# Product brief: micro linear servo

**Who needs it, and why**
- Builders of indoor aircraft and small helicopters need to move control surfaces. Model railway builders need to throw points.
- They want straight-line motion to a commanded place, with almost no weight.

**Performance**
- Stroke: 9 mm.
- Thrust 1.57 N (160 gf) at 37 mm/s, on 5 V.
- Full thrust still available at 3.7 V; slower is acceptable.
- Holds its load with the power off.
- Slack at the pushrod when the load reverses: 0.3 mm at most.
- Survives a jammed linkage.
- Duty: short moves with rests between.

**Size and mass**
- 1.5 g without the lead.
- Within 24 × 17 × 13 mm, output included, lead excluded.

**Fits to**
- Host: four screws on 15.8 mm (along the stroke) × 12.2 mm, through 1.3 mm holes. The host leaves 1 mm free under the mounting face.
- Pushrod: 0.6 mm wire, with a choice of at least two heights.
- Receiver: 3.7 to 5 V, 0.5 A at most; command pulses of 1 to 2 ms at 50 Hz.
- Lead: 100 mm, with a three-pole JST SH plug, 1.0 mm pitch.

**Environment**
- Indoors, up to 50 °C and 80% humidity.

**Volume**
- 200,000 a year.

**Our shop and suppliers**
- We have assembly lines, precision machining, presswork, plastics moulding, wire forming and plating. Suppliers cover electronics, castings, sintered parts, rubber, motors, fasteners and cable.

## Design

**What 1.5 g leaves room for**

The motor sets the budget. A 4 mm coreless motor with a 12.5 mm body weighs 0.73 g, half the allowance. A closed case round a 20 × 11 × 6 mm mechanism has about 810 mm² of surface. In 0.5 mm plastic that is 0.4 cm³, or some 0.45 g. I can't afford it, and indoor use doesn't need it. So the circuit board, which I must carry anyway, becomes the chassis: 0.6 mm FR4, with four ears for the host's screws. The price is an open mechanism that dust can reach.

**Thirty turns of screw**

A rack on a 9-tooth pinion of module 0.2 would move 5.7 mm a turn. A screw of 0.3 mm pitch moves 0.3 mm, so the rack needs 19 times more gearing, and it runs back when the power goes off. I take the screw, 1.2 mm in diameter. On a 1.1 mm mean diameter its lead angle is 5.0°, and it holds if friction exceeds 0.075. A 0.5 mm pitch would need 0.125, too much to count on with grease.

Motor and screw in line would take 9 mm of stroke, 2 mm of nut at the very least, 1.2 mm of walls and 12.5 mm of motor: 24.7 mm, over the limit. So they lie side by side with a spur stage at the front. At 37 mm/s the screw turns at 7,400 rpm. The motor gives most power at half its free 56,000 rpm, so the ratio is 3.78: 9 teeth on 34. Module 0.2 puts the axes 4.3 mm apart, where the motor's cage and the screw's channel just merge into one moulding.

The axes stand 2.7 mm above the board. The large gear, 7.16 mm across, therefore hangs past the board's front edge and reaches 0.28 mm below its underside, inside the host's free 1 mm. Keeping the gear above the board would lift the whole mechanism by 0.9 mm.

**The horn wants to tip**

The pushrod pulls well above the screw. On the upper hole the lever is 4.4 mm, so 1.57 N makes 6.9 N mm. A 3.5 mm nut alone would pass that to a 1.2 mm screw as 2 N of side load at each end. I give the slider two shoes, 4.8 mm long, running between a ledge in each channel wall and a folded metal cover. They press with 1.6 N, friction included. The nut's thread is cut loose, so it carries thrust only.

The nut then pushes with 1.57 + 2 × 0.14 × 1.6 = 2.0 N, taking greased friction as 0.14. The thread needs 2.0 × 0.55 × tan(5.0° + 9.2°) = 0.28 mN m, the thrust ring 0.22 and the journals 0.01: together 0.51 mN m. The 12 ohm motor stalls at 0.36 mN m. Through the gears, at 80% efficiency with the bridge's loss included, that is 1.07 mN m at the screw, so the load takes 0.48 of stall. The screw delivers only about 15% of the power it gets; that is what holding without power costs.

Shoe play of 0.06 mm lets the horn rock. Over the shoes' 4.6 mm of flat, the upper hole moves 2 × 0.06 / 4.6 × 7.1 = 0.19 mm against the sensor. The 0.6 mm wire adds 0.1 mm in its 0.7 mm hole, so there is no room for shorter shoes. Nor is there for a third hole 1.4 mm higher: it would have 0.32 mm of slack, and its longer lever would slow the servo to 36 mm/s. The ledges' ends are the hard stops, 0.4 mm beyond each end of the stroke.

**Measuring at the output**

A one-turn potentiometer on the screw would need a 30:1 reduction of its own. Instead the board house prints a carbon and a silver strip on the board under the slider, and a spring wiper bridges them. The reading is absolute, and the loop takes up gear backlash and screw end float once the wiper has moved. The controller and the motor's bridge sit on the underside; they aren't in the model yet, and must stay under 1 mm high.

**Materials and tools at 200,000 a year**

That volume pays for moulds and progressive dies. The frame is PA6, which takes press fits and thread-forming screws. It swells, so it is conditioned before assembly. I set 0.18 mm of end float on the screw; at 80% humidity and 30 K warmer I estimate 0.15 mm of growth, which leaves 0.03 mm. The slider is acetal, because acetal runs better on nylon than nylon on itself; for the same reason an acetal gear meets a nylon pinion. The screw is turned from 303 stainless steel, its end collar from brass. The cover is 0.3 mm aluminium and the wiper 0.05 mm phosphor bronze, both stamped.

I buy the motor, four 0.8 × 2.5 mm screws, the lead and the plug. There are no ball bearings: the screw runs in the frame's end walls, each 1.05 mm long at the bore, with 0.04 mm of play. The lead's three cores pass through an oblong hole behind the motor, are soldered underneath and bedded in glue. No wire moves with the slider, and the motor's tags solder straight to the board.

**Building it from the front and the rear**

The wiper is staked to the slider. The slider drops into the frame, the cover goes over the horn, and its three tabs fold under the walls. The screw feeds in from the front and winds through the nut; the collar is pressed on behind against a shim that sets the float. This mechanism is screwed to the board from below. The motor, with its pinion on, slides into the cage from the rear; the pinion's 2.35 mm disc passes the 2.6 mm hole in the front wall. The gear goes on next. It turns on the screw's loose tip until it finds mesh, and is then pressed home. Soldering the tags and the lead, then gluing the lead, comes next, and the plug goes on last. The press fits and soldered tags make a worn servo a replacement job.

**Checked against the brief**

- **Stroke:** met, 9 mm, with the stops outside it.
- **Thrust at 37 mm/s on 5 V:** about 39 mm/s on the upper hole, where the load takes 0.48 of stall. This speed is to be tested: its lead over 37 mm/s is small and rests on assumed friction and gear losses. At 50 °C it is missed: the coil's resistance is 12% higher, which leaves about 35 mm/s. A winding of 11 ohm would make 38 mm/s there and draw 0.45 A at stall, but the motor drawn still has 12 ohm.
- **Thrust at 3.7 V:** met, at 0.65 of stall on the upper hole, which makes 19 mm/s.
- **Current:** met at stall, 5 V / 12 ohm = 0.42 A. Reversals are to be tested: at speed the motor's own voltage adds to the supply's, and the current passes 0.5 A unless the controller lets the motor slow first. It therefore waits until the wiper stands still, so that a reversal draws no more than a stall; this makes reversals a little slower.
- **Holding without power:** to be tested greased and under vibration, since the margin rests on friction.
- **Slack:** missed until the loop reacts. 0.19 mm from shoe play and 0.1 mm of the wire in its hole make 0.29 mm on the upper hole, to be tested, with nothing left for moulding tolerances. Before the loop takes them up, the screw's end float adds 0.18 mm and the nut's thread 0.06 mm: 0.53 mm in all. All these plays together must shrink by 0.23 mm: a frame that hardly swells would save up to 0.15 mm of the float, and closer shoes and a closer nut thread must save the rest. The cover has no folded tab beside the motor cage, so its edge may lift when the slider pushes at the front of the stroke; how far has to be worked out.
- **Jam:** to be tested. The controller cuts the bridge after 0.3 s without movement and retries after 3 s. The coil gains 2.1 W × 0.3 s / (0.11 g × 0.385 J/g K) = 15 K a try. There is no fuse behind it, and one would act too slowly, since a stall draws only twice the running current. A hung controller could therefore burn the coil: a watchdog that opens the bridge has to be added before release.
- **Mass:** narrowly missed. The motor leaves under 0.8 g for everything else, which I estimate at 0.9 g, so the servo weighs about 1.6 g without the lead. Some 0.13 g must come off before release: a 0.4 mm board saves 210 mm² × 0.2 mm × 1.85 mg/mm³ = 0.08 g, if it proves stiff enough, and the rest has to be found in the frame, cover and screw. The thinner board needs a trial first: it bends (0.6 / 0.4)³ = 3.4 times as much under the horn's pull, and the slack has nothing to spare. The model still has this excess mass.
- **Envelope:** met, 21.5 × 15.2 × 9.9 mm. The motor's shaft tip sets the length.
- **Host:** the hole pattern is met. The free space is to be tested: the lead's cores reach 0.93 mm below the board, which leaves only 0.07 mm for how they are laid.
- **Pushrod:** met, two 0.7 mm holes, 1.4 mm apart in height. Both serve a rod that leads to the rear. One that leads over the gear must use the upper hole, since the gear stands 2.7 + 3.58 = 6.28 mm above the board and the lower hole is at 5.7 mm. Whether one height will do there is still to be asked of the buyer.
- **Receiver and lead:** plug and length met; response to the pulses to be tested.
- **Heat and humidity:** to be tested. In a swollen frame I expect the gears' contact ratio to fall from 1.3 to 1.1, and the float is nearly used up.
- **Duty:** to be tested. The nut's thread carries about 0.6 MPa at 0.4 m/s, which suits short moves with grease but not continuous running at full thrust.
- **Volume:** moulding, stamping and bar turning suit it; the assembly lines' time per servo is still to be worked out.

design.py (build123d, millimetres) builds the pieces and their assembly, and ends with product, the parts list, where each made piece names the folder of its shop programs. Its other words: bodies: what moves as one, the first standing still; joins: how the copies of a body hold; joints: a tree, each at 0 in the pose drawn; flexible: thin and springy; couples: gears, screws, belts and cables; cables: drawn only; order: each copy with the way it comes from, and how far; show: about six seconds of the product at work; stands: false if it is held, hung or bolted down; mounted: what a wall, door or bench holds; set: formed after fitting; in_place: wound, tied or threaded where it sits; yearly: how many are made in a year; spec: the ratings, loads, sizes and flows of such a product; lead: screwed in along its way; drives: what moves each axis; tools: tool points with their payload; tolerances: datums, sizes and fits that matter, by piece.

FILE: design.py
"""1.5 g open-frame linear servo, right-hand version.

x runs across the board from the motor to the screw, y along the screw away from the gears.
Heights named _H are measured from the board's top face.
"""

import math

from build123d import *


# Board, which is also the chassis
BOARD_T = 0.6
BOARD_Z = 1.0  # room for the chips and the gear underneath
DECK = BOARD_Z + BOARD_T
BOARD_L, BOARD_W = 18.8, 15.2
WAIST_W, WAIST_FRONT, WAIST_REAR = 11.2, -8.6, 9.0
EAR_L, EAR_TIP_W, EAR_CHAMFER, EAR_RAMP, EAR_FILLET = 3.0, 2.2, 0.4, 1.0, 0.6
APRON_X, APRON_Y, APRON_RAMP = -0.6, -8.8, 0.6  # behind the gear the edge stands out, to leave laminate round the screws
MOUNT_D, MOUNT_X, MOUNT_Y = 1.3, 12.2, 15.8
LEAD_SLOT_AT, LEAD_SLOT_L, LEAD_SLOT_W = (-3.6, 7.4), 2.8, 1.6
TAB_SLOT_L, TAB_SLOT_W = 1.7, 0.8
FRONT_CLEAR_D, REAR_CLEAR_D = 0.9, 1.0  # the front screws locate the frame
GOLD_AT, GOLD_W, GOLD_L = (-3.55, 1.5), 1.5, 4.8  # bare ground pad under the motor
LEAD_PAD_Y, LEAD_PAD_L, LEAD_PAD_PITCH = 5.3, 1.5, 1.0  # on the underside

# Ratings
VOLTS, MOTOR_OHMS, MOTOR_RPM, EFFICIENCY = 5, 12, 56000, 0.8  # the winding, and bridge and gears together
THRUST, SPEED = 1.57, 37  # N at 5 V; mm/s, which is 7 mm in 0.19 s

# Spur stage
MODULE, PRESSURE_ANGLE = 0.2, 20
PINION_BACKLASH, GEAR_BACKLASH = 0.01, 0.03  # mostly off the gear, so that the pinion's tips keep a land
PINION_TEETH, GEAR_TEETH, SHIFT = 9, 34, 0.3
DEEPER = 0.2  # modules more on the gear's tips and in the pinion's roots: contact ratio 1.3, and 1.1 in a swollen frame
CENTRES = MODULE * (PINION_TEETH + GEAR_TEETH) / 2
AXIS_H = 2.7
SCREW_X, MOTOR_X = CENTRES / 2, -CENTRES / 2
GEAR_W, GEAR_HUB_D, GEAR_HUB_L, GEAR_SKIRT_L, TOOTH_CHAMFER = 1.0, 2.0, 0.75, 0.22, 0.12
PINION_L, PINION_DISC_D, PINION_DISC_L, PINION_Y = 2.2, 2.35, 0.3, -8.45
GRIP, CAGE_GRIP = 0.02, 0.04  # interference of hubs and collar, and of the motor cage
CRUSH = 0.025  # three flats stand so far into the bores of gear, pinion and cage, and take up their tolerance

# Frame: channel
DRAFT = 0.5
CHANNEL_Y, ROOM_L, ROOM_W, ROOM_R = -0.6, 14.2, 2.4, 0.3
SIDE_WALL, END_WALL, WALL_H = 0.75, 0.6, 4.2
CHANNEL_L, CHANNEL_W = ROOM_L + 2 * END_WALL, ROOM_W + 2 * SIDE_WALL
FRONT_Y, REAR_Y = CHANNEL_Y - CHANNEL_L / 2, CHANNEL_Y + CHANNEL_L / 2
POST_L, POST_W, POST_PROUD, POST_R, POST_END_R = 1.05, 0.6, 0.25, 0.25, 0.4
BOSS_L, BOSS_R, REAR_BOSS_D, FRONT_BOSS_D = 0.45, 0.1, 2.6, 2.3
FOOT_W, FOOT_H, FOOT_R = 1.2, 1.8, 0.4
FIXING_D, FIXING_L, FIXING_X, FIXING_Y = 0.8, 2.5, 3.1, 14.4  # four screws from below
FIXING_BOSS_D, FRONT_FOOT_L = 1.56, 0.3  # their bosses
PILOT_D, PILOT_DEPTH, PILOT_TIP_D, PILOT_TIP_L = 0.6, 1.4, 0.25, 1.05  # the pilots taper like the screws' points
RUNNING_PLAY, NOSE_PLAY, LEAD_IN, JOURNAL_LEAD_IN = 0.04, 0.1, 0.1, 0.07
END_FLOAT = 0.18  # set on a frame conditioned to 50% humidity, which at 80% and 30 K warmer grows 0.15 more

# Frame: motor cage
CAGE_D, CAGE_REAR_Y, CAGE_FRONT_R, HOOP_R = 4.9, -0.2, 0.4, 0.15
WINDOWS = ((-3.3, -1.2), (-6.7, -4.3))
RIB_W, SILL_H, WEB_H = 0.9, 3.75, 1.5
LEG_Y, LEG_L, LEG_T = -4.2, 5.0, 0.6
TAB_L, TAB_DEPTH = 1.3, 0.5

# Cover
COVER_T, BEND_R = 0.3, 0.3
COVER_W, COVER_H = CHANNEL_W + 2 * COVER_T, WALL_H + COVER_T
COVER_L, FLANGE_L = CHANNEL_L - 0.1, CHANNEL_L - 2 * POST_L - 0.2
TONGUE_W = COVER_W - 2 * POST_W - 0.2
SLOT_L, SLOT_W, CORNER_R = ROOM_L + 0.1, 1.6, 0.15
NOTCH_L, NOTCH_H, NOTCH_R = 6.2, 1.25, 0.3
LIP_W, RELIEF_W = 0.4, 0.3  # the flat edge beside the cage, and the relief where the short flange ends
FOLD_H, FOLD_L = 0.05, 0.3  # tabs folded under the walls

# Lead screw and collar
THREAD_D, PITCH, ROOT_D, ROOT_FLAT = 1.2, 0.3, 0.88, 0.07
NUT_CORE_D, NUT_BORE, NUT_MOUTH_D = 0.9, 1.0, 1.3  # as moulded, as drilled, and its lead-in
THREAD_PLAY, NUT_FLAT = 0.08, 0.06  # the tap's oversize and crest: the nut floats on the thread and carries thrust only
JOURNAL_D, SEAT_D, TIP_D, TIP_CHAMFER = 0.82, 0.9, 0.82, 0.1
THRUST_D, THRUST_L, THRUST_ROOM = 1.7, 0.3, 0.1  # a ring on the screw, inside the gear's skirt, bears on the front boss
SEAT_L = 1.2  # the gear slides over the tip into mesh before its seat grips it
COLLAR_D, COLLAR_L, NECK_D, NECK_L = 2.1, 1.0, 1.3, 0.3
COLLAR_BORE = JOURNAL_D - GRIP  # the journal is driven in and sizes the brass; it holds 40 N at least, against 10 N at stall
COLLAR_DEPTH, COLLAR_GRIP_L, DRILL_POINT = 0.95, 0.85, 140  # deeper than the grip, to set the end float
COLLAR_Y = REAR_Y + BOSS_L + END_FLOAT / 2
THRUST_Y = FRONT_Y - BOSS_L - END_FLOAT / 2
GEAR_Y = THRUST_Y - THRUST_L
SCREW_END_Y, SCREW_TIP_Y = COLLAR_Y + COLLAR_GRIP_L, -11.3
SCREW_L = SCREW_END_Y - SCREW_TIP_Y
THREAD_FROM = SCREW_END_Y - (CHANNEL_Y + ROOM_L / 2) + END_FLOAT
THREAD_TO = SCREW_END_Y - (CHANNEL_Y - ROOM_L / 2) - PITCH
THRUST_FACE, SHOULDER = SCREW_END_Y - THRUST_Y, SCREW_END_Y - GEAR_Y

# Slider
SLIDER_Y, STROKE, OVERTRAVEL = 0.4, 9.0, 0.4
SLIDER_L, SLIDER_W, SLIDER_R, BASE_H = 3.5, 2.2, 0.4, 0.7
HORN_T, HORN_ROOT, HORN_TIP, HORN_H = 1.2, 3.3, 2.2, 8.3
HORN_CROWN, HORN_CORNER_R, EDGE_R = 0.45, 0.4, 0.15
LINK_D, LINK_H, LINK_PITCH, LINK_HOLES = 0.7, 5.7, 1.4, 2
PEG_L, PEG_W, PEG_Y, PEG_PLAY, STAKE_RIM, STAKE_T = 1.0, 0.4, -1.35, 0.1, 0.2, 0.2  # staked peg

# The slider's two shoes run between the cover and a ledge in each wall, and take the horn's moment.
# Their play lets the upper hole move 0.19 against the wiper when the load reverses
SHOE_L, SHOE_SPAN, SHOE_T, SHOE_R, SHOE_PLAY, SHOE_SIDE_PLAY = 4.8, 3.0, 0.6, 0.1, 0.06, 0.1
LEDGE_L, LEDGE_SPAN, LEDGE_H = STROKE + SHOE_L + 2 * OVERTRAVEL, SHOE_SPAN + SHOE_SIDE_PLAY, WALL_H - SHOE_T - SHOE_PLAY

# Position sensor
TRACK_PITCH, STRIP_W, STRIP_T, STRIP_L = 1.1, 0.6, 0.025, 10.4
WIPER_T, WIPER_W, WIPER_ROOT_L, WIPER_NECK, WIPER_CHAMFER = 0.05, 1.6, 0.8, 0.05, 0.2
FINGER_ROOT_W, FINGER_W, FINGER_SLOPE, TOE_ANGLE, TOE_L, WIPER_R = 0.7, 0.25, 15, 45, 0.12, 0.3
WIPER_PRELOAD = 8  # degrees that the fingers are bent further than they sit: 0.34 mm and 45 mN at each toe

# Coreless motor 4 x 12
MOTOR_D, CAN_L, CAN_T, NOSE_D, NOSE_L = 4.0, 12.2, 0.15, 2.5, 0.55
MOTOR_Y = FRONT_Y + END_WALL
SHAFT_D, SHAFT_OUT = 0.7, 4.4
TUBE_D, TUBE_L, BUSH_D, BUSH_L = 1.5, 9.8, 1.2, 1.0  # the rear bush stops the rotor's hub, and keeps the coil off the can's front wall
BUSH_PLAY = 0.01
MAGNET_D, MAGNET_L, COIL_D, COIL_BORE, COIL_L, COIL_GAP = 2.8, 8.2, 3.5, 3.0, 9.4, 0.5
HUB_L, COMMUTATOR_D, COMMUTATOR_L, BRUSH_D = 0.6, 1.2, 1.5, 0.12
CAP_T, CAP_SPIGOT, KEY_W, KEY_L = 0.3, 0.35, 0.6, 0.5
STAND_OUT, STAND_IN, STAND_L, STAND_H = 2.2, 1.7, 1.0, 1.4
STAND_GAP, TAG_GAP = 0.05, 0.15  # above the board, which clocks the motor by its stand
TAG_X, TAG_W, TAG_T, PIN_D, PIN_L = 1.15, 0.8, 0.1, 0.3, 1.6
TAG_Y = MOTOR_Y + CAN_L + CAP_T
BEAD_D, BEAD_H, BEAD_OUT = 1.4, 0.45, 0.55

# Lead, and plug JST SH with three poles at 1.0
WIRE_D, WIRE_BEND_R, WIRE_RISE = 0.75, 2.25, 62  # the cores climb into the board's slot on an arc
WIRE_Y, WIRE_Z = 5.8, 0.45  # the arc's lowest point
GLUE_W, GLUE_L, GLUE_T, GLUE_Y = 2.9, 1.5, 0.55, 5.35  # strain relief on the underside
PLUG_PITCH, PLUG_W, PLUG_L, PLUG_T, WING_W, WING_L = 1.0, 4.0, 5.0, 2.8, 6.0, 1.2
CONTACT_W, CONTACT_T, CONTACT_L = 0.8, 1.4, 3.9

LOW = (Align.CENTER, Align.CENTER, Align.MIN)
HIGH = (Align.CENTER, Align.CENTER, Align.MAX)
FIXINGS = [(SCREW_X + i * FIXING_X / 2, CHANNEL_Y + j * FIXING_Y / 2) for j in (-1, 1) for i in (-1, 1)]
CLEAR_HOLES = [(place, FRONT_CLEAR_D if place[1] < CHANNEL_Y else REAR_CLEAR_D) for place in FIXINGS]
LEG_X = MOTOR_X - CAGE_D / 2 + LEG_T / 2 + 0.03
TABS = [(LEG_X, LEG_Y + j * (LEG_L - TAB_L) / 2) for j in (-1, 1)]
MOUTHS = [(MOTOR_X, CAGE_REAR_Y, MOTOR_D - CAGE_GRIP, LEAD_IN, -1), (SCREW_X, FRONT_Y - BOSS_L, THREAD_D + RUNNING_PLAY, JOURNAL_LEAD_IN, 1)]
SHORT_FLANGE_Y = CAGE_REAR_Y + 0.1 - CHANNEL_Y
TAB_END_H = FOLD_H + BEND_R + COVER_T - math.pi / 2 * (BEND_R + COVER_T / 2) - FOLD_L
FINGER_DROP = BASE_H - WIPER_T - STRIP_T
FINGER_L = (FINGER_DROP - (2 * WIPER_R + WIPER_T) * (1 - math.cos(math.radians(FINGER_SLOPE)))) / math.sin(math.radians(FINGER_SLOPE))
FINGER_REACH = (WIPER_ROOT_L / 2 + WIPER_NECK + (2 * WIPER_R + WIPER_T) * math.sin(math.radians(FINGER_SLOPE))
                + FINGER_L * math.cos(math.radians(FINGER_SLOPE)))
STRIP_Y = CHANNEL_Y + PEG_Y + FINGER_REACH  # under the toes at mid stroke


def across(y):
    """The x-z plane at y; its normal points toward the gears."""
    return Plane.XZ.offset(-y)


def crush_bore(d):
    """Section of a press-fit bore with three flats, one of them on top."""
    with BuildSketch(mode=Mode.PRIVATE) as bore:
        Circle(d / 2)
        RegularPolygon(d / 2 - CRUSH, 3, major_radius=False, rotation=-90, mode=Mode.INTERSECT)
    return bore.sketch


def board_outline():
    x, y, tip = BOARD_W / 2, BOARD_L / 2, BOARD_W / 2 - EAR_TIP_W
    with BuildSketch() as outline:
        Polygon((tip - EAR_RAMP, y - EAR_L), (x - EAR_CHAMFER, y - EAR_L), (x, y - EAR_L + EAR_CHAMFER), (x, y - EAR_CHAMFER),
                (x - EAR_CHAMFER, y), (tip, y), (tip - EAR_RAMP, y - EAR_RAMP), align=None)
        mirror(about=Plane.YZ)
        mirror(about=Plane.XZ)
        with Locations((0, (WAIST_FRONT + WAIST_REAR) / 2)):
            Rectangle(WAIST_W, WAIST_REAR - WAIST_FRONT)
        Polygon((APRON_X, WAIST_FRONT), (APRON_X + APRON_RAMP, APRON_Y), (tip, APRON_Y), (tip, WAIST_FRONT), align=None)
        fillet([v for v in outline.vertices() if abs(v.X) < WAIST_W / 2 + 0.01 and abs(v.Y) < y - 0.01], EAR_FILLET)
        with Locations(LEAD_SLOT_AT):
            SlotOverall(LEAD_SLOT_L, LEAD_SLOT_W, mode=Mode.SUBTRACT)
    return outline.sketch


def make_board():
    with BuildPart() as board:
        extrude(board_outline(), BOARD_T)
        with GridLocations(MOUNT_X, MOUNT_Y, 2, 2):
            Hole(MOUNT_D / 2)
        for place, d in CLEAR_HOLES:
            with Locations(place):
                Hole(d / 2)
        with BuildSketch():
            with Locations(*TABS):
                SlotOverall(TAB_SLOT_L, TAB_SLOT_W, rotation=90)
        extrude(amount=BOARD_T, mode=Mode.SUBTRACT)
    return board.part


def make_strip():
    """A printed track of the potentiometer"""
    with BuildPart() as strip:
        with BuildSketch():
            SlotOverall(STRIP_L, STRIP_W, rotation=90)
        extrude(amount=STRIP_T)
    return strip.part


def make_frame():
    """Channel and motor cage in one moulding, parted at the height of the axes."""
    parting = Plane.XY.offset(AXIS_H)
    ends = [CHANNEL_Y + j * (CHANNEL_L - POST_L) / 2 for j in (-1, 1)]
    with BuildPart() as frame:
        # Channel, open above and below
        with BuildSketch(parting, mode=Mode.PRIVATE) as walls:
            with Locations((SCREW_X, CHANNEL_Y)):
                Rectangle(CHANNEL_W, CHANNEL_L)
            with Locations(*[(SCREW_X + POST_PROUD / 2, y) for y in ends]):
                Rectangle(COVER_W + POST_PROUD, POST_L)
            fillet(walls.vertices().group_by(Axis.X)[-1], POST_END_R)
        extrude(walls.sketch, COVER_H - AXIS_H, taper=DRAFT)
        extrude(walls.sketch, -AXIS_H, taper=DRAFT)
        with BuildSketch(parting, mode=Mode.PRIVATE) as room:
            with Locations((SCREW_X, CHANNEL_Y)):
                RectangleRounded(ROOM_W, ROOM_L, ROOM_R)
        extrude(room.sketch, AXIS_H, taper=-DRAFT, mode=Mode.SUBTRACT)
        extrude(room.sketch, -AXIS_H, taper=-DRAFT, mode=Mode.SUBTRACT)

        # Ledges for the slider's shoes; their ends are its hard stops
        with BuildSketch(Plane.XY.offset(LEDGE_H)):
            with Locations((SCREW_X, CHANNEL_Y)):
                RectangleRounded(LEDGE_SPAN, LEDGE_L, SHOE_R)
        extrude(amount=COVER_H - LEDGE_H, taper=-DRAFT, mode=Mode.SUBTRACT)

        # A boss for a screw in each corner
        with BuildSketch():
            with Locations(*FIXINGS):
                Circle(FIXING_BOSS_D / 2)
            with Locations((SCREW_X, CHANNEL_Y)):
                Rectangle(CHANNEL_W, CHANNEL_L - END_WALL, mode=Mode.INTERSECT)
        extrude(amount=AXIS_H)

        # Seat of the cover between the four corner posts
        with Locations((SCREW_X, CHANNEL_Y, WALL_H)):
            Box(COVER_W - 2 * POST_W, CHANNEL_L, COVER_T, align=LOW, mode=Mode.SUBTRACT)
            Box(COVER_W, CHANNEL_L - 2 * POST_L + 0.04, COVER_T, align=LOW, mode=Mode.SUBTRACT)
        with BuildSketch(across(CHANNEL_Y), mode=Mode.PRIVATE) as wrap:
            with Locations((SCREW_X, WALL_H / 2)):
                Rectangle(COVER_W, WALL_H)
            with Locations((SCREW_X, (WALL_H + FOLD_H + COVER_T) / 2)):
                RectangleRounded(CHANNEL_W + 0.02, WALL_H - FOLD_H - COVER_T, BEND_R + 0.05, mode=Mode.SUBTRACT)
        relief = extrude(wrap.sketch, CHANNEL_L / 2 - POST_L, both=True, mode=Mode.PRIVATE)
        with Locations((SCREW_X + CHANNEL_W / 2, CHANNEL_Y, 0)):
            stand = Box(CHANNEL_W, NOTCH_L - 0.2, AXIS_H, align=LOW, mode=Mode.PRIVATE)
        with Locations((SCREW_X - CHANNEL_W / 2, CAGE_REAR_Y - CHANNEL_L / 2, 0)):
            cage_side = Box(CHANNEL_W, CHANNEL_L, WALL_H, align=LOW, mode=Mode.PRIVATE)
        add(relief - stand - cage_side, mode=Mode.SUBTRACT)
        fillet([e for e in frame.edges().group_by(Axis.Z)[-1] if e.center().X < SCREW_X - COVER_W / 2 + 0.1
                or e.center().X > SCREW_X + COVER_W / 2 + POST_PROUD - POST_END_R], POST_R)

        # On each end wall a bearing boss, and a foot behind each screw
        for y, way, boss_d, foot_l in ((REAR_Y, 1, REAR_BOSS_D, BOSS_L), (FRONT_Y, -1, FRONT_BOSS_D, FRONT_FOOT_L)):
            wall = across(y - way * END_WALL / 2)
            with BuildSketch(wall):
                with Locations((SCREW_X, AXIS_H)):
                    Circle(boss_d / 2)
            extrude(amount=-way * (BOSS_L + END_WALL / 2))
            fillet(frame.edges().filter_by(GeomType.CIRCLE).sort_by(Axis.Y, reverse=way > 0)[0], BOSS_R)
            with BuildSketch(wall) as feet:
                with Locations((SCREW_X, FOOT_H / 2)), GridLocations(FIXING_X, 1, 2, 1):
                    Rectangle(FOOT_W, FOOT_H)
                fillet(feet.vertices().group_by(Axis.Y)[-1], FOOT_R)
            extrude(amount=-way * (foot_l + END_WALL / 2))

        # Motor cage, with its web to the channel
        with BuildSketch(parting) as barrel:
            with Locations((MOTOR_X, FRONT_Y)):
                Rectangle(CAGE_D / 2, CAGE_REAR_Y - FRONT_Y, align=Align.MIN)
            front_rim, rear_rim = barrel.vertices().group_by(Axis.X)[-1].sort_by(Axis.Y)
            fillet(front_rim, CAGE_FRONT_R)
            fillet(barrel.vertices().sort_by_distance(rear_rim)[0], HOOP_R)
        revolve(axis=Axis((MOTOR_X, 0, AXIS_H), (0, 1, 0)))
        with BuildSketch(across(CAGE_REAR_Y)):
            with Locations((MOTOR_X, AXIS_H)):
                Rectangle(CENTRES - ROOM_W / 2 - SIDE_WALL / 2, 2 * WEB_H, align=(Align.MIN, Align.CENTER))
        extrude(amount=CAGE_REAR_Y - FRONT_Y)
        with BuildSketch(Plane.XY.offset(SILL_H)) as windows:
            for front, rear in WINDOWS:
                with Locations((MOTOR_X - CAGE_D / 2, (front + rear) / 2)):
                    Rectangle(CAGE_D / 2 + CENTRES - CHANNEL_W / 2, rear - front, align=(Align.MIN, Align.CENTER))
            with Locations((MOTOR_X, LEG_Y)):
                Rectangle(RIB_W, CHANNEL_L, mode=Mode.SUBTRACT)
            fillet(windows.vertices(), HOOP_R)
        extrude(amount=CAGE_D / 2, taper=-DRAFT, mode=Mode.SUBTRACT)

        # Leg, with two tabs that stand in slots of the board
        with BuildSketch(parting):
            with Locations((LEG_X, LEG_Y)):
                RectangleRounded(LEG_T, LEG_L, 0.2)
        extrude(amount=-AXIS_H, taper=DRAFT)
        with BuildSketch(Plane.XY.offset(TAB_DEPTH)):
            with Locations(*TABS):
                RectangleRounded(LEG_T - 0.06, TAB_L - 0.06, 0.2)
        extrude(amount=-2 * TAB_DEPTH, taper=1)

        # Bores of motor and screw
        seat = across(MOTOR_Y) * Pos(MOTOR_X, AXIS_H)
        extrude(seat * crush_bore(MOTOR_D - CAGE_GRIP), MOTOR_Y - CAGE_REAR_Y, mode=Mode.SUBTRACT)
        with Locations(seat):
            Cylinder((NOSE_D + NOSE_PLAY) / 2, END_WALL, align=LOW, mode=Mode.SUBTRACT)
        with Locations(across(CHANNEL_Y) * Pos(SCREW_X, AXIS_H)):
            Cylinder((THREAD_D + RUNNING_PLAY) / 2, CHANNEL_L, align=LOW, mode=Mode.SUBTRACT)
            Cylinder((JOURNAL_D + RUNNING_PLAY) / 2, CHANNEL_L, align=HIGH, mode=Mode.SUBTRACT)
        for x, y, d, lead_in, way in MOUTHS:
            with Locations(Plane((x, y, AXIS_H), z_dir=(0, way, 0))):
                Cone(d / 2 + lead_in, d / 2, lead_in, align=LOW, mode=Mode.SUBTRACT)
        with Locations(*FIXINGS):
            Cylinder(PILOT_D / 2, PILOT_DEPTH, align=LOW, mode=Mode.SUBTRACT)
            with Locations((0, 0, PILOT_DEPTH)):
                Cone(PILOT_D / 2, PILOT_TIP_D / 2, PILOT_TIP_L, align=LOW, mode=Mode.SUBTRACT)
    return frame.part


def make_cover(folded=True):
    """A channel of sheet; as stamped, its three tabs still point straight down."""
    outer_r = BEND_R + COVER_T
    with BuildPart() as cover:
        with BuildSketch(Plane.XZ):
            if folded:
                with Locations((0, (COVER_H + FOLD_H) / 2)):
                    RectangleRounded(COVER_W, COVER_H - FOLD_H, outer_r)
                    RectangleRounded(CHANNEL_W, COVER_H - FOLD_H - 2 * COVER_T, BEND_R, mode=Mode.SUBTRACT)
                Rectangle(CHANNEL_W - 2 * (BEND_R + FOLD_L), 2 * NOTCH_H, mode=Mode.SUBTRACT)
            else:
                RectangleRounded(COVER_W, 2 * COVER_H, outer_r)
                RectangleRounded(CHANNEL_W, 2 * WALL_H, BEND_R, mode=Mode.SUBTRACT)
                split(bisect_by=Plane.XZ.offset(-TAB_END_H), keep=Keep.BOTTOM)
        extrude(amount=FLANGE_L / 2, both=True)

        # The motor-side flange ends at the cage
        with Locations((-COVER_W / 2, SHORT_FLANGE_Y, AXIS_H)):
            Box(outer_r, CHANNEL_L, 2 * COVER_H, align=(Align.MIN, Align.MAX, Align.CENTER), mode=Mode.SUBTRACT)
            Box(COVER_W / 2, CHANNEL_L, COVER_H, align=(Align.MIN, Align.MAX, Align.MAX), mode=Mode.SUBTRACT)
        with BuildSketch(Plane.XY.offset(WALL_H)):
            RectangleRounded(TONGUE_W, COVER_L, CORNER_R)
            with Locations((outer_r - COVER_W / 2 - LIP_W, -FLANGE_L / 2)):
                RectangleRounded(2 * LIP_W, FLANGE_L / 2 + SHORT_FLANGE_Y - RELIEF_W, CORNER_R, align=Align.MIN)
        extrude(amount=COVER_T)

        # Slot for the horn, and the notch in the outer flange
        with BuildSketch(Plane.XY.offset(WALL_H)):
            RectangleRounded(SLOT_W, SLOT_L, CORNER_R)
        extrude(amount=COVER_T, mode=Mode.SUBTRACT)
        with BuildSketch(Plane.YZ):
            RectangleRounded(NOTCH_L, 2 * NOTCH_H, NOTCH_R)
        extrude(amount=COVER_W, mode=Mode.SUBTRACT)
    return cover.part


def thread_turn(tip_d, flat, base_d):
    """One right-hand turn about z of a 60 degree tooth, flat wide at tip_d; it starts on +y."""
    half = flat / 2 + abs(base_d - tip_d) / 2 * math.tan(math.radians(30))
    with BuildSketch(Plane.XZ, mode=Mode.PRIVATE) as tooth:
        Polygon((tip_d / 2, -flat / 2), (base_d / 2, -half), (base_d / 2, half), (tip_d / 2, flat / 2), align=None)
    return Rot(0, 0, 90) * Solid.sweep(Face(tooth.sketch.wire()), Edge.make_helix(PITCH, PITCH, THREAD_D / 2), is_frenet=True)


def make_lead_screw():
    """Along z from the collar's end."""
    groove = thread_turn(ROOT_D, ROOT_FLAT, THREAD_D + 0.04)
    with BuildPart() as screw:
        with BuildSketch(Plane.XZ):
            Polygon((0, 0), (JOURNAL_D / 2 - TIP_CHAMFER, 0), (JOURNAL_D / 2, TIP_CHAMFER), (JOURNAL_D / 2, THREAD_FROM),
                    (THREAD_D / 2, THREAD_FROM + (THREAD_D - JOURNAL_D) / 2), (THREAD_D / 2, THRUST_FACE),
                    (THRUST_D / 2, THRUST_FACE), (THRUST_D / 2, SHOULDER), (SEAT_D / 2, SHOULDER),
                    (SEAT_D / 2, SHOULDER + SEAT_L), (TIP_D / 2, SHOULDER + SEAT_L + TIP_CHAMFER),
                    (TIP_D / 2, SCREW_L - TIP_CHAMFER), (TIP_D / 2 - TIP_CHAMFER, SCREW_L), (0, SCREW_L), align=None)
        revolve(axis=Axis.Z)
        with Locations(*[(0, 0, THREAD_TO - (k + 1) * PITCH) for k in range(int((THREAD_TO - THREAD_FROM) / PITCH) + 2)]):
            add(groove, mode=Mode.SUBTRACT)
    return screw.part


def make_collar():
    """A closed cap; its neck bears on the rear boss."""
    with BuildPart() as collar:
        Cylinder(NECK_D / 2, NECK_L, align=HIGH)
        with Locations((0, 0, -NECK_L)):
            Cylinder(COLLAR_D / 2, COLLAR_L, align=HIGH)
        chamfer([e for e in collar.edges().filter_by(GeomType.CIRCLE) if e.radius > NECK_D / 2 + 0.01], TIP_CHAMFER)
        Cylinder(COLLAR_BORE / 2, COLLAR_DEPTH, align=HIGH, mode=Mode.SUBTRACT)
        chamfer(collar.edges().group_by(Axis.Z)[-1].sort_by(SortBy.RADIUS)[0], TIP_CHAMFER)
        with Locations((0, 0, -COLLAR_DEPTH)):
            Cone(0, COLLAR_BORE / 2, COLLAR_BORE / 2 / math.tan(math.radians(DRILL_POINT / 2)), align=HIGH, mode=Mode.SUBTRACT)
    return collar.part


def toothed(teeth, shift, backlash, addendum=1, dedendum=1.25):
    """Outline of an involute wheel, with a tooth on +x."""
    pitch_r = MODULE * teeth / 2
    alpha = math.radians(PRESSURE_ANGLE)
    base_r, root_r, tip_r = pitch_r * math.cos(alpha), pitch_r - MODULE * (dedendum - shift), pitch_r + MODULE * (addendum + shift)
    thickness = MODULE * (math.pi / 2 + 2 * shift * math.tan(alpha)) - backlash

    def flank(r, side, tooth):
        roll = math.acos(min(base_r / r, 1))
        angle = 2 * math.pi * tooth / teeth + side * (thickness / 2 / pitch_r + math.tan(alpha) - alpha - math.tan(roll) + roll)
        return r * math.cos(angle), r * math.sin(angle)

    start_r = max(base_r, root_r)
    radii = (start_r, (start_r + tip_r) / 2, tip_r)
    with BuildSketch() as wheel:
        with BuildLine():
            for k in range(teeth):
                for side in (-1, 1):
                    ThreePointArc(*[flank(r, side, k) for r in radii])
                    if root_r < base_r:
                        Line(flank(root_r, side, k), flank(base_r, side, k))
                RadiusArc(flank(tip_r, -1, k), flank(tip_r, 1, k), -tip_r)
                RadiusArc(flank(root_r, 1, k), flank(root_r, -1, k + 1), -root_r)
        make_face()
    return wheel.sketch


def make_gear():
    """Along z from the face that seats on the screw's ring; the teeth are chamfered where they slide into mesh."""
    tip_r = MODULE * (GEAR_TEETH / 2 + 1 + DEEPER - SHIFT)
    with BuildPart() as gear:
        extrude(toothed(GEAR_TEETH, -SHIFT, GEAR_BACKLASH, addendum=1 + DEEPER), GEAR_W)
        Cone(tip_r - TOOTH_CHAMFER, tip_r - TOOTH_CHAMFER + GEAR_W, GEAR_W, align=LOW, mode=Mode.INTERSECT)
        with Locations((0, 0, GEAR_W)):
            Cylinder(GEAR_HUB_D / 2, GEAR_HUB_L, align=LOW)
        fillet([e for e in gear.edges().filter_by(GeomType.CIRCLE) if abs(e.radius - GEAR_HUB_D / 2) < 0.01], EDGE_R)
        extrude(crush_bore(SEAT_D - GRIP), GEAR_W + GEAR_HUB_L, mode=Mode.SUBTRACT)
        Cone(SEAT_D / 2 + LEAD_IN, SEAT_D / 2 - LEAD_IN, 2 * LEAD_IN, align=LOW, mode=Mode.SUBTRACT)
        Cylinder(FRONT_BOSS_D / 2, GEAR_SKIRT_L, align=HIGH)
        Cylinder((THRUST_D + THRUST_ROOM) / 2, GEAR_SKIRT_L, align=HIGH, mode=Mode.SUBTRACT)
    return gear.part


def make_pinion():
    """Along z from the disc that faces the motor; the teeth are chamfered at their free end."""
    end_r = MODULE * (PINION_TEETH / 2 + 1 + SHIFT) - TOOTH_CHAMFER
    with BuildPart() as pinion:
        extrude(toothed(PINION_TEETH, SHIFT, PINION_BACKLASH, dedendum=1.25 + DEEPER), PINION_L)
        Cone(end_r + PINION_L, end_r, PINION_L, align=LOW, mode=Mode.INTERSECT)
        Cylinder(PINION_DISC_D / 2, PINION_DISC_L, align=LOW)
        extrude(crush_bore(SHAFT_D - GRIP), PINION_L, mode=Mode.SUBTRACT)
        Cone(SHAFT_D / 2 + LEAD_IN / 2, SHAFT_D / 2 - LEAD_IN / 2, LEAD_IN, align=LOW, mode=Mode.SUBTRACT)
    return pinion.part


def make_slider(staked=True, tapped=True):
    """Horn, shoes and nut, about the middle of the nut."""
    root, crown = WALL_H - SHOE_T / 2 - AXIS_H, HORN_H - AXIS_H
    groove = thread_turn(THREAD_D + THREAD_PLAY, NUT_FLAT, NUT_BORE - 0.02)
    underside, sole = Plane.XY.offset(BASE_H - AXIS_H), Plane.XY.offset(LEDGE_H + SHOE_PLAY / 2 - AXIS_H)
    with BuildPart() as slider:
        with BuildSketch(Plane.YZ) as horn:
            with BuildLine():
                Polyline((-HORN_TIP / 2, crown - HORN_CROWN), (-HORN_ROOT / 2, root), (HORN_ROOT / 2, root), (HORN_TIP / 2, crown - HORN_CROWN))
                ThreePointArc((HORN_TIP / 2, crown - HORN_CROWN), (0, crown), (-HORN_TIP / 2, crown - HORN_CROWN))
            make_face()
            fillet(horn.vertices().group_by(Axis.Y)[-1], HORN_CORNER_R)
        extrude(amount=HORN_T / 2, both=True)
        fillet([e for e in slider.edges() if abs(e.center().X) > HORN_T / 4 and e.center().Z > root + 0.1], EDGE_R)
        with Locations(*[Plane.YZ * Pos(0, LINK_H - AXIS_H + k * LINK_PITCH) for k in range(LINK_HOLES)]):
            Cylinder(LINK_D / 2, HORN_T, mode=Mode.SUBTRACT)

        # Shoes, which reach past the nut on either side of the cover's slot, and the body under them
        with BuildSketch(sole):
            Rectangle(SHOE_SPAN, SHOE_L)
            with GridLocations(1, SLIDER_L + SHOE_L, 1, 2):
                RectangleRounded(SLOT_W, SHOE_L, SHOE_R, mode=Mode.SUBTRACT)
        extrude(amount=SHOE_T)
        fillet([e for e in slider.edges().filter_by(Axis.X) if abs(e.center().Y) > SHOE_L / 2 - 0.01], SHOE_R)
        with BuildSketch(underside):
            RectangleRounded(SLIDER_W, SLIDER_L, SLIDER_R)
        extrude(amount=sole.origin.Z - underside.origin.Z)

        # The wiper's peg, and its head after heat staking
        with BuildSketch(underside):
            with Locations((0, PEG_Y)):
                peg = SlotOverall(PEG_L, PEG_W)
        with BuildSketch(underside.offset(-WIPER_T), mode=Mode.PRIVATE) as head:
            with Locations((0, PEG_Y)):
                SlotOverall(PEG_L + 2 * STAKE_RIM, PEG_W + 2 * STAKE_RIM)
        extrude(amount=-WIPER_T - (0 if staked else STAKE_T * head.sketch.area / peg.area))
        if staked:
            extrude(head.sketch, -STAKE_T)

        # Nut, with a lead-in at each end
        with Locations(Plane.XZ):
            Cylinder((NUT_BORE if tapped else NUT_CORE_D) / 2, SLIDER_L, mode=Mode.SUBTRACT)
        if tapped:
            turns = math.ceil(SLIDER_L / 2 / PITCH) + 1
            with Locations(*[across((k + 0.5) * PITCH) for k in range(1 - turns, turns)]):
                add(groove, mode=Mode.SUBTRACT)
        with Locations(*[Plane((0, -way * SLIDER_L / 2, 0), z_dir=(0, way, 0)) for way in (-1, 1)]):
            Cone(NUT_MOUTH_D / 2, NUT_CORE_D / 2, (NUT_MOUTH_D - NUT_CORE_D) / 2, align=LOW, mode=Mode.SUBTRACT)
    return slider.part


def make_wiper():
    """Flat root under z = 0 and two sloping, tapered fingers with turned-up toes"""
    mid_r, root, side = WIPER_R + WIPER_T / 2, WIPER_ROOT_L / 2, WIPER_W / 2
    inner, outer = (TRACK_PITCH - FINGER_W) / 2, (TRACK_PITCH + FINGER_W) / 2
    with BuildPart() as wiper:
        with BuildLine(Plane.YZ) as spine:
            flat = Line((-root, -WIPER_T / 2), (root + WIPER_NECK, -WIPER_T / 2))
            knee = JernArc(flat @ 1, flat % 1, mid_r, -FINGER_SLOPE)
            finger = PolarLine(knee @ 1, FINGER_L, -FINGER_SLOPE)
            heel = JernArc(finger @ 1, finger % 1, mid_r, TOE_ANGLE)
            PolarLine(heel @ 1, TOE_L, TOE_ANGLE - FINGER_SLOPE)
        with BuildSketch(across(-root)):
            with Locations((0, -WIPER_T / 2)):
                Rectangle(WIPER_W, WIPER_T)
        sweep(path=spine.line)
        waist, beyond = (finger @ 1).Y, FINGER_REACH + 1
        with BuildSketch():
            Polygon((0, -root), (side - WIPER_CHAMFER, -root), (side, WIPER_CHAMFER - root), (side, root), (outer, waist), (outer, beyond),
                    (inner, beyond), (inner, waist), (side - FINGER_ROOT_W, root), (0, root), align=None)
            mirror(about=Plane.YZ)
            SlotOverall(PEG_L + PEG_PLAY, PEG_W + PEG_PLAY, mode=Mode.SUBTRACT)
        extrude(amount=-BASE_H, mode=Mode.INTERSECT)
    return wiper.part


def make_frame_screw():
    """Pan-head thread-forming screw"""
    with BuildPart() as screw:
        with BuildSketch(Plane.XZ):
            Polygon((0, -FIXING_L), (0.1, -FIXING_L), (FIXING_D / 2, 0.64 - FIXING_L), (FIXING_D / 2, 0),
                    (0.75, 0), (0.75, 0.38), (0.55, 0.66), (0, 0.66), align=None)
        revolve(axis=Axis.Z)
        with Locations((0, 0, 0.66)):
            Box(0.8, 0.18, 0.35, align=HIGH, mode=Mode.SUBTRACT)
            Box(0.18, 0.8, 0.35, align=HIGH, mode=Mode.SUBTRACT)
    return screw.part


# The motor's parts lie along z, with the can's front face at z = 0 and +y upward
def make_motor_can():
    with BuildPart() as can:
        Cylinder(MOTOR_D / 2, CAN_L, align=HIGH)
        Cylinder(NOSE_D / 2, NOSE_L, align=LOW)
        fillet([e for e in can.edges().filter_by(GeomType.CIRCLE) if e.center().Z > -0.1 and (e.radius > NOSE_D / 2 + 0.1 or e.center().Z > 0.1)], 0.2)
        with Locations((0, 0, -2 * CAN_T)):
            Cylinder(MOTOR_D / 2 - CAN_T, CAN_L, align=HIGH, mode=Mode.SUBTRACT)
        Hole(TUBE_D / 2)
        with Locations((0, MOTOR_D / 2, -CAN_L)):
            Box(KEY_W, 1, KEY_L, align=LOW, mode=Mode.SUBTRACT)
    return can.part


def sleeve(outer, inner, length):
    with BuildPart() as ring:
        Cylinder(outer / 2, length, align=HIGH)
        Hole(inner / 2)
    return ring.part


def make_motor_tube():
    return sleeve(TUBE_D, BUSH_D, TUBE_L)


def make_motor_bush():
    return sleeve(BUSH_D, SHAFT_D + BUSH_PLAY, BUSH_L)


def make_motor_magnet():
    return sleeve(MAGNET_D, TUBE_D, MAGNET_L)


def make_motor_coil():
    return sleeve(COIL_D, COIL_BORE, COIL_L)


def make_motor_commutator():
    with BuildPart() as commutator:
        Cylinder(COIL_BORE / 2, HUB_L, align=LOW)
        Cylinder(COMMUTATOR_D / 2, COMMUTATOR_L, align=HIGH)
        Hole(SHAFT_D / 2)
    return commutator.part


def make_motor_shaft():
    with BuildPart() as shaft:
        with Locations((0, 0, SHAFT_OUT)):
            Cylinder(SHAFT_D / 2, SHAFT_OUT + CAN_L - CAP_SPIGOT - 0.03, align=HIGH)
        chamfer(shaft.edges().filter_by(GeomType.CIRCLE), TIP_CHAMFER)
    return shaft.part


def make_motor_cap():
    """About the can's rear rim: a plug with a key, a rib between the tags and a stand."""
    with BuildPart() as cap:
        Cylinder(MOTOR_D / 2, CAP_T, align=HIGH)
        Cylinder(MOTOR_D / 2 - CAN_T, CAP_SPIGOT, align=LOW)
        with BuildSketch():
            Circle(MOTOR_D / 2)
            with Locations((0, MOTOR_D / 2)):
                Rectangle(KEY_W, 1, mode=Mode.INTERSECT)
        extrude(amount=KEY_L)
        with BuildSketch(Plane.XY.offset(-CAP_T)):
            with Locations((-STAND_OUT, STAND_GAP - AXIS_H)):
                Rectangle(STAND_OUT + STAND_IN, STAND_H - STAND_GAP, align=Align.MIN)
        stand = extrude(amount=STAND_L, mode=Mode.PRIVATE)
        stand = stand.chamfer(EDGE_R, None, stand.edges().group_by(Axis.Z)[-1].sort_by(Axis.Y)[:1])
        add(stand - Cylinder(MOTOR_D / 2, CAN_L, align=LOW, mode=Mode.PRIVATE))
        with Locations((0, 0.4, -CAP_T)):
            Box(KEY_W, MOTOR_D - 1, 0.25, align=HIGH)
        with GridLocations(2 * TAG_X, 1, 2, 1):
            Hole(PIN_D / 2)
    return cap.part


def make_motor_tag():
    """A solder tag on the cap's back, with the pin that carries a brush."""
    with BuildPart() as tag:
        with BuildSketch() as blade:
            with Locations((0, TAG_GAP - AXIS_H)):
                Rectangle(TAG_W, AXIS_H - TAG_GAP + 1.1, align=(Align.CENTER, Align.MIN))
            fillet(blade.vertices().group_by(Axis.Y)[-1], 0.3)
        extrude(amount=-TAG_T)
        Cylinder(PIN_D / 2, PIN_L, align=LOW)
    return tag.part


def make_motor_brush():
    """A wire along x from an eye on the tag's pin."""
    with BuildPart() as brush:
        Cylinder(PIN_D / 2 + BRUSH_D, 2 * BRUSH_D)
        with Locations(Plane.YZ):
            Cylinder(BRUSH_D / 2, 1.3, align=LOW)
        Hole(PIN_D / 2)
    return brush.part


def make_solder_bead():
    """On the pad, against a tag's back at y = 0."""
    with BuildPart() as bead:
        with Locations((0, BEAD_OUT, BEAD_H)):
            Sphere(BEAD_D / 2)
        split(bisect_by=Plane.XY)
        split(bisect_by=Plane.XZ, keep=Keep.BOTTOM)
    return bead.part


def make_lead_glue():
    """A bead under z = 0 in which the three cores are bedded"""
    with BuildPart() as glue:
        with BuildSketch():
            RectangleRounded(GLUE_W, GLUE_L, 0.5)
        extrude(amount=-GLUE_T)
        fillet(glue.edges().group_by(Axis.Z)[0], 0.2)
        with Locations(Plane.XZ * Pos(0, WIRE_Z - BOARD_Z)), GridLocations(LEAD_PAD_PITCH, 1, 3, 1):
            Cylinder(WIRE_D / 2, GLUE_L, mode=Mode.SUBTRACT)
    return glue.part


def make_plug():
    """Housing of JST SH, three poles: the wires enter at x = 0."""
    with BuildPart() as plug:
        with BuildSketch():
            Rectangle(PLUG_L, PLUG_W, align=(Align.MIN, Align.CENTER))
            Rectangle(WING_L, WING_W, align=(Align.MIN, Align.CENTER))
        extrude(amount=PLUG_T)
        with Locations((2 * WING_L, 0, PLUG_T)):
            Box(PLUG_L, PLUG_W, 0.7, align=(Align.MIN, Align.CENTER, Align.MAX), mode=Mode.SUBTRACT)
        with BuildSketch(Plane.YZ):
            with Locations((0, CONTACT_T / 2 + 0.35)), GridLocations(PLUG_PITCH, 1, 3, 1):
                Rectangle(CONTACT_W, CONTACT_T)
        extrude(amount=PLUG_L - 0.4, mode=Mode.SUBTRACT)
        with BuildSketch(Plane.YZ):
            with Locations((0, CONTACT_T / 2 + 0.35)), GridLocations(PLUG_PITCH, 1, 3, 1):
                Rectangle(0.3, 0.9)
        extrude(amount=PLUG_L, mode=Mode.SUBTRACT)
    return plug.part


def make_plug_contact():
    """Crimp barrel and fork, along x."""
    with BuildPart() as contact:
        Box(CONTACT_L, CONTACT_W, CONTACT_T, align=(Align.MIN, Align.CENTER, Align.CENTER))
        with Locations((CONTACT_L, 0, 0)):
            Box(CONTACT_L, 0.2, CONTACT_T, mode=Mode.SUBTRACT)
    return contact.part


LOOP_AT, LOOP_R, LOOP_FROM, LOOP_TO, TAIL_L = (-27.5, 20.6), 17.5, 20, 235, 9
PLUG_ANGLE = LOOP_TO + 90
CONTACT_Z = CONTACT_T / 2 + 0.35


def on_loop(angle, side, ahead=0.0):
    c, s = math.cos(math.radians(angle)), math.sin(math.radians(angle))
    return [LOOP_AT[0] + (LOOP_R + side) * c - ahead * s, LOOP_AT[1] + (LOOP_R + side) * s + ahead * c]


def core(k, finish):
    """One of the three cores: k is -1, 0 or 1 from the board's edge inward."""
    x, y = LEAD_SLOT_AT[0] + k * (WIRE_D + 0.05), LEAD_SLOT_AT[1]
    heading = lambda a: [-math.sin(math.radians(a)), math.cos(math.radians(a)), 0]
    pad_x, rise = LEAD_SLOT_AT[0] + k * LEAD_PAD_PITCH, math.radians(WIRE_RISE)
    run, lift = WIRE_BEND_R * math.sin(rise), WIRE_BEND_R * (1 - math.cos(rise))
    way = [([pad_x, LEAD_PAD_Y - LEAD_PAD_L / 2, BOARD_Z - WIRE_D / 2], [0, 1, -0.28]), ([(pad_x + x) / 2, WIRE_Y, WIRE_Z], [-0.08 * k, 1, 0]),
           ([x, WIRE_Y + run, WIRE_Z + lift], [0, math.cos(rise), math.sin(rise)]),
           ([x - 0.7, y + 2.2, DECK + 1.1], [-0.45, 1, 0.15]), ([x - 4.6, y + 10.8, DECK + 0.9], [-0.4, 1, -0.1])]
    way += [([*on_loop(a, k * (WIRE_D + 0.05)), WIRE_D / 2], heading(a)) for a in range(LOOP_FROM + 35, LOOP_TO + 1, 45)]
    way += [([*on_loop(LOOP_TO, k * PLUG_PITCH, TAIL_L + 0.7), CONTACT_Z], heading(LOOP_TO))]
    return {"d": WIRE_D, "finish": finish, "through": [["base", p, d] for p, d in way]}


AXIS_Z = DECK + AXIS_H


def on_screw(y):
    return Location((SCREW_X, y, AXIS_Z), (90, 0, 0))


def on_motor(z):
    return Location((MOTOR_X, MOTOR_Y - z, AXIS_Z), (90, 0, 0))

if __name__ == "__main__":
    strip, screw, bush, tag, brush, bead, contact = (make_strip(), make_frame_screw(), make_motor_bush(), make_motor_tag(),
                                                     make_motor_brush(), make_solder_bead(), make_plug_contact())
    brush_angle = 180 - math.degrees(math.asin((COMMUTATOR_D + BRUSH_D) / 2 / TAG_X))
    plug_at = Location((*on_loop(LOOP_TO, 0, TAIL_L), 0), (0, 0, PLUG_ANGLE))
    assembly = Compound(children=[
        Location((0, 0, BOARD_Z)) * make_board(),  # Board-1
        Location((SCREW_X - TRACK_PITCH / 2, STRIP_Y, DECK)) * strip,  # Potentiometer carbon strip-1
        Location((SCREW_X + TRACK_PITCH / 2, STRIP_Y, DECK)) * strip,  # Potentiometer silver strip-1
        Location((0, 0, DECK)) * make_frame(),  # Frame-1
        Location((SCREW_X, CHANNEL_Y, DECK)) * make_cover(),  # Cover-1
        *[Location((x, y, BOARD_Z), (180, 0, 0)) * screw for x, y in FIXINGS],  # Frame screw
        on_screw(SCREW_END_Y) * make_lead_screw(),  # Lead screw-1
        on_screw(COLLAR_Y) * make_collar(),  # Collar-1
        on_screw(GEAR_Y) * make_gear(),  # Gear-1
        Location((SCREW_X, SLIDER_Y, AXIS_Z)) * make_slider(),  # Slider-1
        Location((SCREW_X, SLIDER_Y + PEG_Y, DECK + BASE_H)) * make_wiper(),  # Wiper-1
        on_motor(MOTOR_Y - PINION_Y) * Rot(0, 0, 180 / PINION_TEETH) * make_pinion(),  # Pinion-1
        on_motor(0) * make_motor_can(),  # Motor can-1
        on_motor(NOSE_L) * make_motor_tube(),  # Motor bearing tube-1
        *[on_motor(z) * bush for z in (NOSE_L, NOSE_L - TUBE_L + BUSH_L)],  # Motor bush
        on_motor(-COIL_GAP) * make_motor_magnet(),  # Motor magnet-1
        on_motor(-COIL_GAP) * make_motor_coil(),  # Motor coil-1
        on_motor(-COIL_GAP - COIL_L) * make_motor_commutator(),  # Motor commutator-1
        on_motor(0) * make_motor_shaft(),  # Motor shaft-1
        on_motor(-CAN_L) * make_motor_cap(),  # Motor end cap-1
        *[on_motor(-CAN_L - CAP_T) * Pos(i * TAG_X, 0) * tag for i in (-1, 1)],  # Motor terminal
        *[on_motor(PIN_L - CAN_L - CAP_T - BRUSH_D) * Rot(0, 0, a) * Pos(TAG_X, 0) * Rot(0, 0, brush_angle) * brush for a in (0, 180)],  # Motor brush
        *[Location((MOTOR_X + i * TAG_X, TAG_Y + TAG_T, DECK)) * bead for i in (-1, 1)],  # Solder bead
        Location((LEAD_SLOT_AT[0], GLUE_Y, BOARD_Z)) * make_lead_glue(),  # Lead glue-1
        plug_at * make_plug(),  # Plug-1
        *[plug_at * Pos(PLUG_L - 0.4 - CONTACT_L, k * PLUG_PITCH, CONTACT_Z) * contact for k in (-1, 0, 1)],  # Plug contact
    ])

MOTOR = f"coreless DC motor 4 x 12, shaft {SHAFT_D}, {VOLTS} V, {MOTOR_OHMS} ohm, 0.4 A at stall, {MOTOR_RPM} rpm"
PLUG = "plug JST SH, 3 poles, 1.0 pitch, 1 A, with crimp contacts"
STATOR = ["Motor can-1", "Motor bearing tube-1", "Motor bush-1", "Motor bush-2", "Motor magnet-1", "Motor end cap-1",
          "Motor terminal-1", "Motor terminal-2", "Motor brush-1", "Motor brush-2"]
ROTOR = ["Motor shaft-1", "Motor coil-1", "Motor commutator-1"]
TRAVEL = [CHANNEL_Y - STROKE / 2 - SLIDER_Y, CHANNEL_Y + STROKE / 2 - SLIDER_Y]
TURNS = [-360 * t / PITCH for t in reversed(TRAVEL)]
# N m at the screw with the motor stalled; it gives half of that at the rated speed.
# Greased (friction 0.14 at worst), THRUST on the upper hole presses the shoes with 1.6 N, so the nut pushes with 2.0 N;
# the thread then takes 0.28, the thrust ring 0.22 and the journals 0.01 mN m, which is 0.48 of stall.
# On 3.7 V it is 0.65 of stall, and the slider makes 19 mm/s.
STALL = VOLTS ** 2 / MOTOR_OHMS / (MOTOR_RPM * math.pi / 30) * GEAR_TEETH / PINION_TEETH * EFFICIENCY

product = {
    "name": "Micro linear servo, 1.5 g",
    "yearly": 200000,
    "pieces": {
        "Board": {"folder": "board", "material": "FR4", "finish": "#1b1c4a plastic"},
        # Both strips are printed on the board as it is made, and only their inks are bought
        "Potentiometer carbon strip": {"bought": "carbon ink, screen printed to 5 kohm by the board house", "material": "carbon", "finish": "black plastic", "grams": 0.001},
        "Potentiometer silver strip": {"bought": "silver ink, screen printed by the board house", "material": "silver", "finish": "silver", "grams": 0.001},
        "Frame": {"folder": "frame", "material": "PA6", "finish": "#e6e5df plastic"},
        "Cover": {"folder": "cover", "material": "aluminium 5052-H32", "finish": "aluminium", "set": True},
        "Frame screw": {"bought": f"TAPPING {FIXING_D}x{FIXING_L}"},
        "Lead screw": {"folder": "lead_screw", "material": "stainless steel 303", "finish": "stainless steel"},
        "Collar": {"folder": "collar", "material": "brass C360", "finish": "nickel"},
        "Gear": {"folder": "gear", "material": "acetal (POM)", "finish": "#eceded plastic"},
        "Pinion": {"folder": "pinion", "material": "PA6", "finish": "#eceded plastic"},
        "Slider": {"folder": "slider", "material": "acetal (POM)", "finish": "#e9e9e5 plastic", "set": True},
        "Wiper": {"folder": "wiper", "material": "phosphor bronze", "finish": "gold", "flexible": True},
        "Motor can": {"bought": MOTOR, "material": "steel, nickel plated", "finish": "nickel", "grams": 0.21},
        "Motor bearing tube": {"bought": MOTOR, "material": "brass", "finish": "brass", "grams": 0.05},
        "Motor bush": {"bought": MOTOR, "material": "sintered bronze", "finish": "bronze", "grams": 0.005},
        "Motor magnet": {"bought": MOTOR, "material": "neodymium", "finish": "dark grey paint", "grams": 0.26},
        "Motor coil": {"bought": MOTOR, "material": "copper", "finish": "copper", "grams": 0.11},
        "Motor commutator": {"bought": MOTOR, "material": "resin with plated segments", "finish": "gold", "grams": 0.01},
        "Motor shaft": {"bought": MOTOR, "material": "stainless steel", "finish": "steel", "grams": 0.05},
        "Motor end cap": {"bought": MOTOR, "material": "PBT", "finish": "#ddd5b0 plastic", "grams": 0.018},
        "Motor terminal": {"bought": MOTOR, "material": "brass, tinned", "finish": "tin", "grams": 0.003},
        "Motor brush": {"bought": MOTOR, "material": "silver alloy", "finish": "silver", "grams": 0.0005},
        "Solder bead": {"bought": "solder SAC305", "material": "tin", "finish": "tin", "grams": 0.009},
        "Lead glue": {"bought": "UV-curing glue", "material": "acrylic resin", "finish": "#c9c48a plastic", "grams": 0.002},
        "Plug": {"bought": PLUG, "material": "PBT", "finish": "white plastic", "grams": 0.045},
        "Plug contact": {"bought": PLUG, "material": "phosphor bronze, tinned", "finish": "tin", "grams": 0.008},
    },
    "bodies": {
        "base": ["Board-1"],
        "slider": ["Slider-1", "Wiper-1"],
        "screw": ["Lead screw-1", "Collar-1", "Gear-1"],
        "rotor": [*ROTOR, "Pinion-1"],
    },
    "joins": [
        ["Potentiometer carbon strip-1", "Board-1", "glue"],
        ["Potentiometer silver strip-1", "Board-1", "glue"],
        ["Lead glue-1", "Board-1", "glue"],
        ["Cover-1", "Frame-1", "crimp"],  # three tabs folded under the walls
        ["Motor can-1", "Frame-1", "press"],
        ["Pinion-1", "Motor shaft-1", "press"],
        ["Gear-1", "Lead screw-1", "press"],
        ["Collar-1", "Lead screw-1", "press"],
        ["Slider-1", "Wiper-1", "stake"],
        *[[f"Solder bead-{k}", other, "solder"] for k in (1, 2) for other in (f"Motor terminal-{k}", "Board-1")],
    ],
    "joints": [
        {"name": "stroke", "type": "slide", "on": "base", "moves": "slider", "at": [SCREW_X, SLIDER_Y, AXIS_Z], "axis": [0, 1, 0], "range": TRAVEL},
        {"name": "screw", "type": "hinge", "on": "base", "moves": "screw", "at": [SCREW_X, CHANNEL_Y, AXIS_Z], "axis": [0, 1, 0], "range": TURNS},
        {"name": "rotor", "type": "hinge", "on": "base", "moves": "rotor", "at": [MOTOR_X, MOTOR_Y, AXIS_Z], "axis": [0, 1, 0]},
    ],
    "couples": [
        {"follows": "rotor", "drive": "screw", "ratio": -GEAR_TEETH / PINION_TEETH, "between": ["Pinion-1", "Gear-1"]},
        {"follows": "stroke", "drive": "screw", "ratio": -PITCH / 360, "between": ["Slider-1", "Lead screw-1"]},
    ],
    "drives": [{"joint": "screw", "by": ["Motor can-1", "Motor shaft-1"], "rated": STALL / 2, "peak": STALL, "speed": SPEED * 360 / PITCH, "brake": False}],
    "tools": [{"on": "Slider-1", "at": [SCREW_X, SLIDER_Y, DECK + LINK_H + LINK_PITCH], "payload_kg": 0.16}],
    # Supply: one rail of 3.7 to 5 V from the receiver, 0.4 A at stall, by the 1 A plug and the red and black cores (AWG 30) to pads J1.
    # Command: pulses of 1 to 2 ms by the white core and R1 to the controller U1.
    # Motor: the 0.7 A bridge Q1 to Q4 and the switch Q5 in its return, by tracks to the pads M1, on which its two terminals are soldered; it has no cable.
    # Sensor: the carbon strip lies across the rail; the wiper joins it to the silver strip, which reaches U1's converter by R2 and C4.
    # There is no brake, fuse or stop button: the screw locks itself when the supply is off.
    # Stall: U1 switches the bridge off when the wiper stands still for 0.3 s under drive (15 K in the coil), and tries again after 3 s.
    # Reversal: U1 switches the bridge off and waits until the wiper stands still before it drives the other way.
    "cables": [core(-1, "red plastic"), core(0, "black plastic"), core(1, "white plastic")],
    "order": [
        # A jig holds the wiper square while the peg is staked
        {"group": "carriage", "steps": [{"put": ["Slider-1"]}, {"put": ["Wiper-1"], "from": [0, 0, -1], "travel": 1.5}]},
        {"group": "motor", "steps": [{"put": STATOR + ROTOR}, {"put": ["Pinion-1"], "from": [0, -1, 0], "travel": 5}]},
        {"group": "mechanism", "steps": [
            # The frame has taken up its moisture by now
            {"put": ["Frame-1"]},
            # Ledges, thread, journals and thrust faces are greased sparingly
            {"put": ["@carriage"], "from": [0, 0, 1], "travel": 7},
            {"put": ["Cover-1"], "from": [0, 0, 1], "travel": 12},
            {"put": ["Lead screw-1"], "from": [0, -1, 0], "travel": 19, "lead": PITCH, "at": [SCREW_X, CHANNEL_Y, AXIS_Z]},
            # The collar is pressed on against a shim of END_FLOAT, with the screw's tip on an anvil
            {"put": ["Collar-1"], "from": [0, 1, 0], "travel": 3}]},
        {"put": ["Board-1"]},
        {"put": ["Potentiometer silver strip-1"], "from": [0, 0, 1], "travel": 2},
        {"put": ["Potentiometer carbon strip-1"], "from": [0, 0, 1], "travel": 2},
        {"put": ["@mechanism"], "from": [0, 0, 1], "travel": 6},
        {"put": [f"Frame screw-{k}" for k in range(1, 5)], "from": [0, 0, -1], "travel": 4},
        # A fork on the ram holds the motor's stand level until it rides on the board; an anvil backs the cage
        {"put": ["@motor"], "from": [0, 1, 0], "travel": 22},
        # The gear is turned on the screw's loose tip until it slips into mesh, and only then pressed home
        {"put": ["Gear-1"], "from": [0, -1, 0], "travel": 4},
        {"put": ["Solder bead-1", "Solder bead-2"], "from": [0, 0, 1], "travel": 6},
        {"put": ["Lead glue-1"], "in_place": "poured"},
        {"put": ["Plug-1"], "from": [0, 0, 1], "travel": 5},
        *[{"put": [f"Plug contact-{k}"], "from": [-math.cos(math.radians(PLUG_ANGLE)), -math.sin(math.radians(PLUG_ANGLE)), 0], "travel": 6} for k in (1, 2, 3)],
    ],
    "show": [{"move": {"screw": TURNS[0]}, "seconds": 1.2}, {"move": {"screw": TURNS[1]}, "seconds": 2.0},
             {"move": {"screw": TURNS[0]}, "seconds": 2.0}, {"move": {"screw": 0}, "seconds": 1.0}],
    # The press fits stay tight, and the gears in mesh, over these bands
    "tolerances": {
        "Frame": {"features": [{"at": [MOTOR_X, LEG_Y, AXIS_H], "size": [-0.02, 0.05]}, {"at": [SCREW_X, FRONT_Y, AXIS_H], "size": [-0.02, 0.05]}]},
        "Gear": {"features": [{"at": [0, 0, GEAR_W], "size": [-0.02, 0.04]}]},
        "Pinion": {"features": [{"at": [0, 0, PINION_L / 2], "size": [-0.02, 0.04]}]},
        "Collar": {"features": [{"at": [0, 0, -COLLAR_DEPTH / 2], "size": [-0.005, 0.012]}]},  # as plated
        "Lead screw": {"features": [{"at": [JOURNAL_D / 2, 0, COLLAR_GRIP_L], "size": [-0.005, 0]}]},
    },
    "stands": False,
    "mounted": ["Board-1"],
    "spec": {"grams": 1.5, "volts": VOLTS, "watts": 2,  # at stall
             "work": [{"drive": "screw", "by": "motor", "out": "stroke", "travel": STROKE, "newtons": THRUST, "rated": 1000 * STALL / 2}],
             "loads": [{"on": "Slider-1", "newtons": THRUST, "way": [0, 1, 0], "at": [SCREW_X, SLIDER_Y, DECK + LINK_H + LINK_PITCH]}]},
}
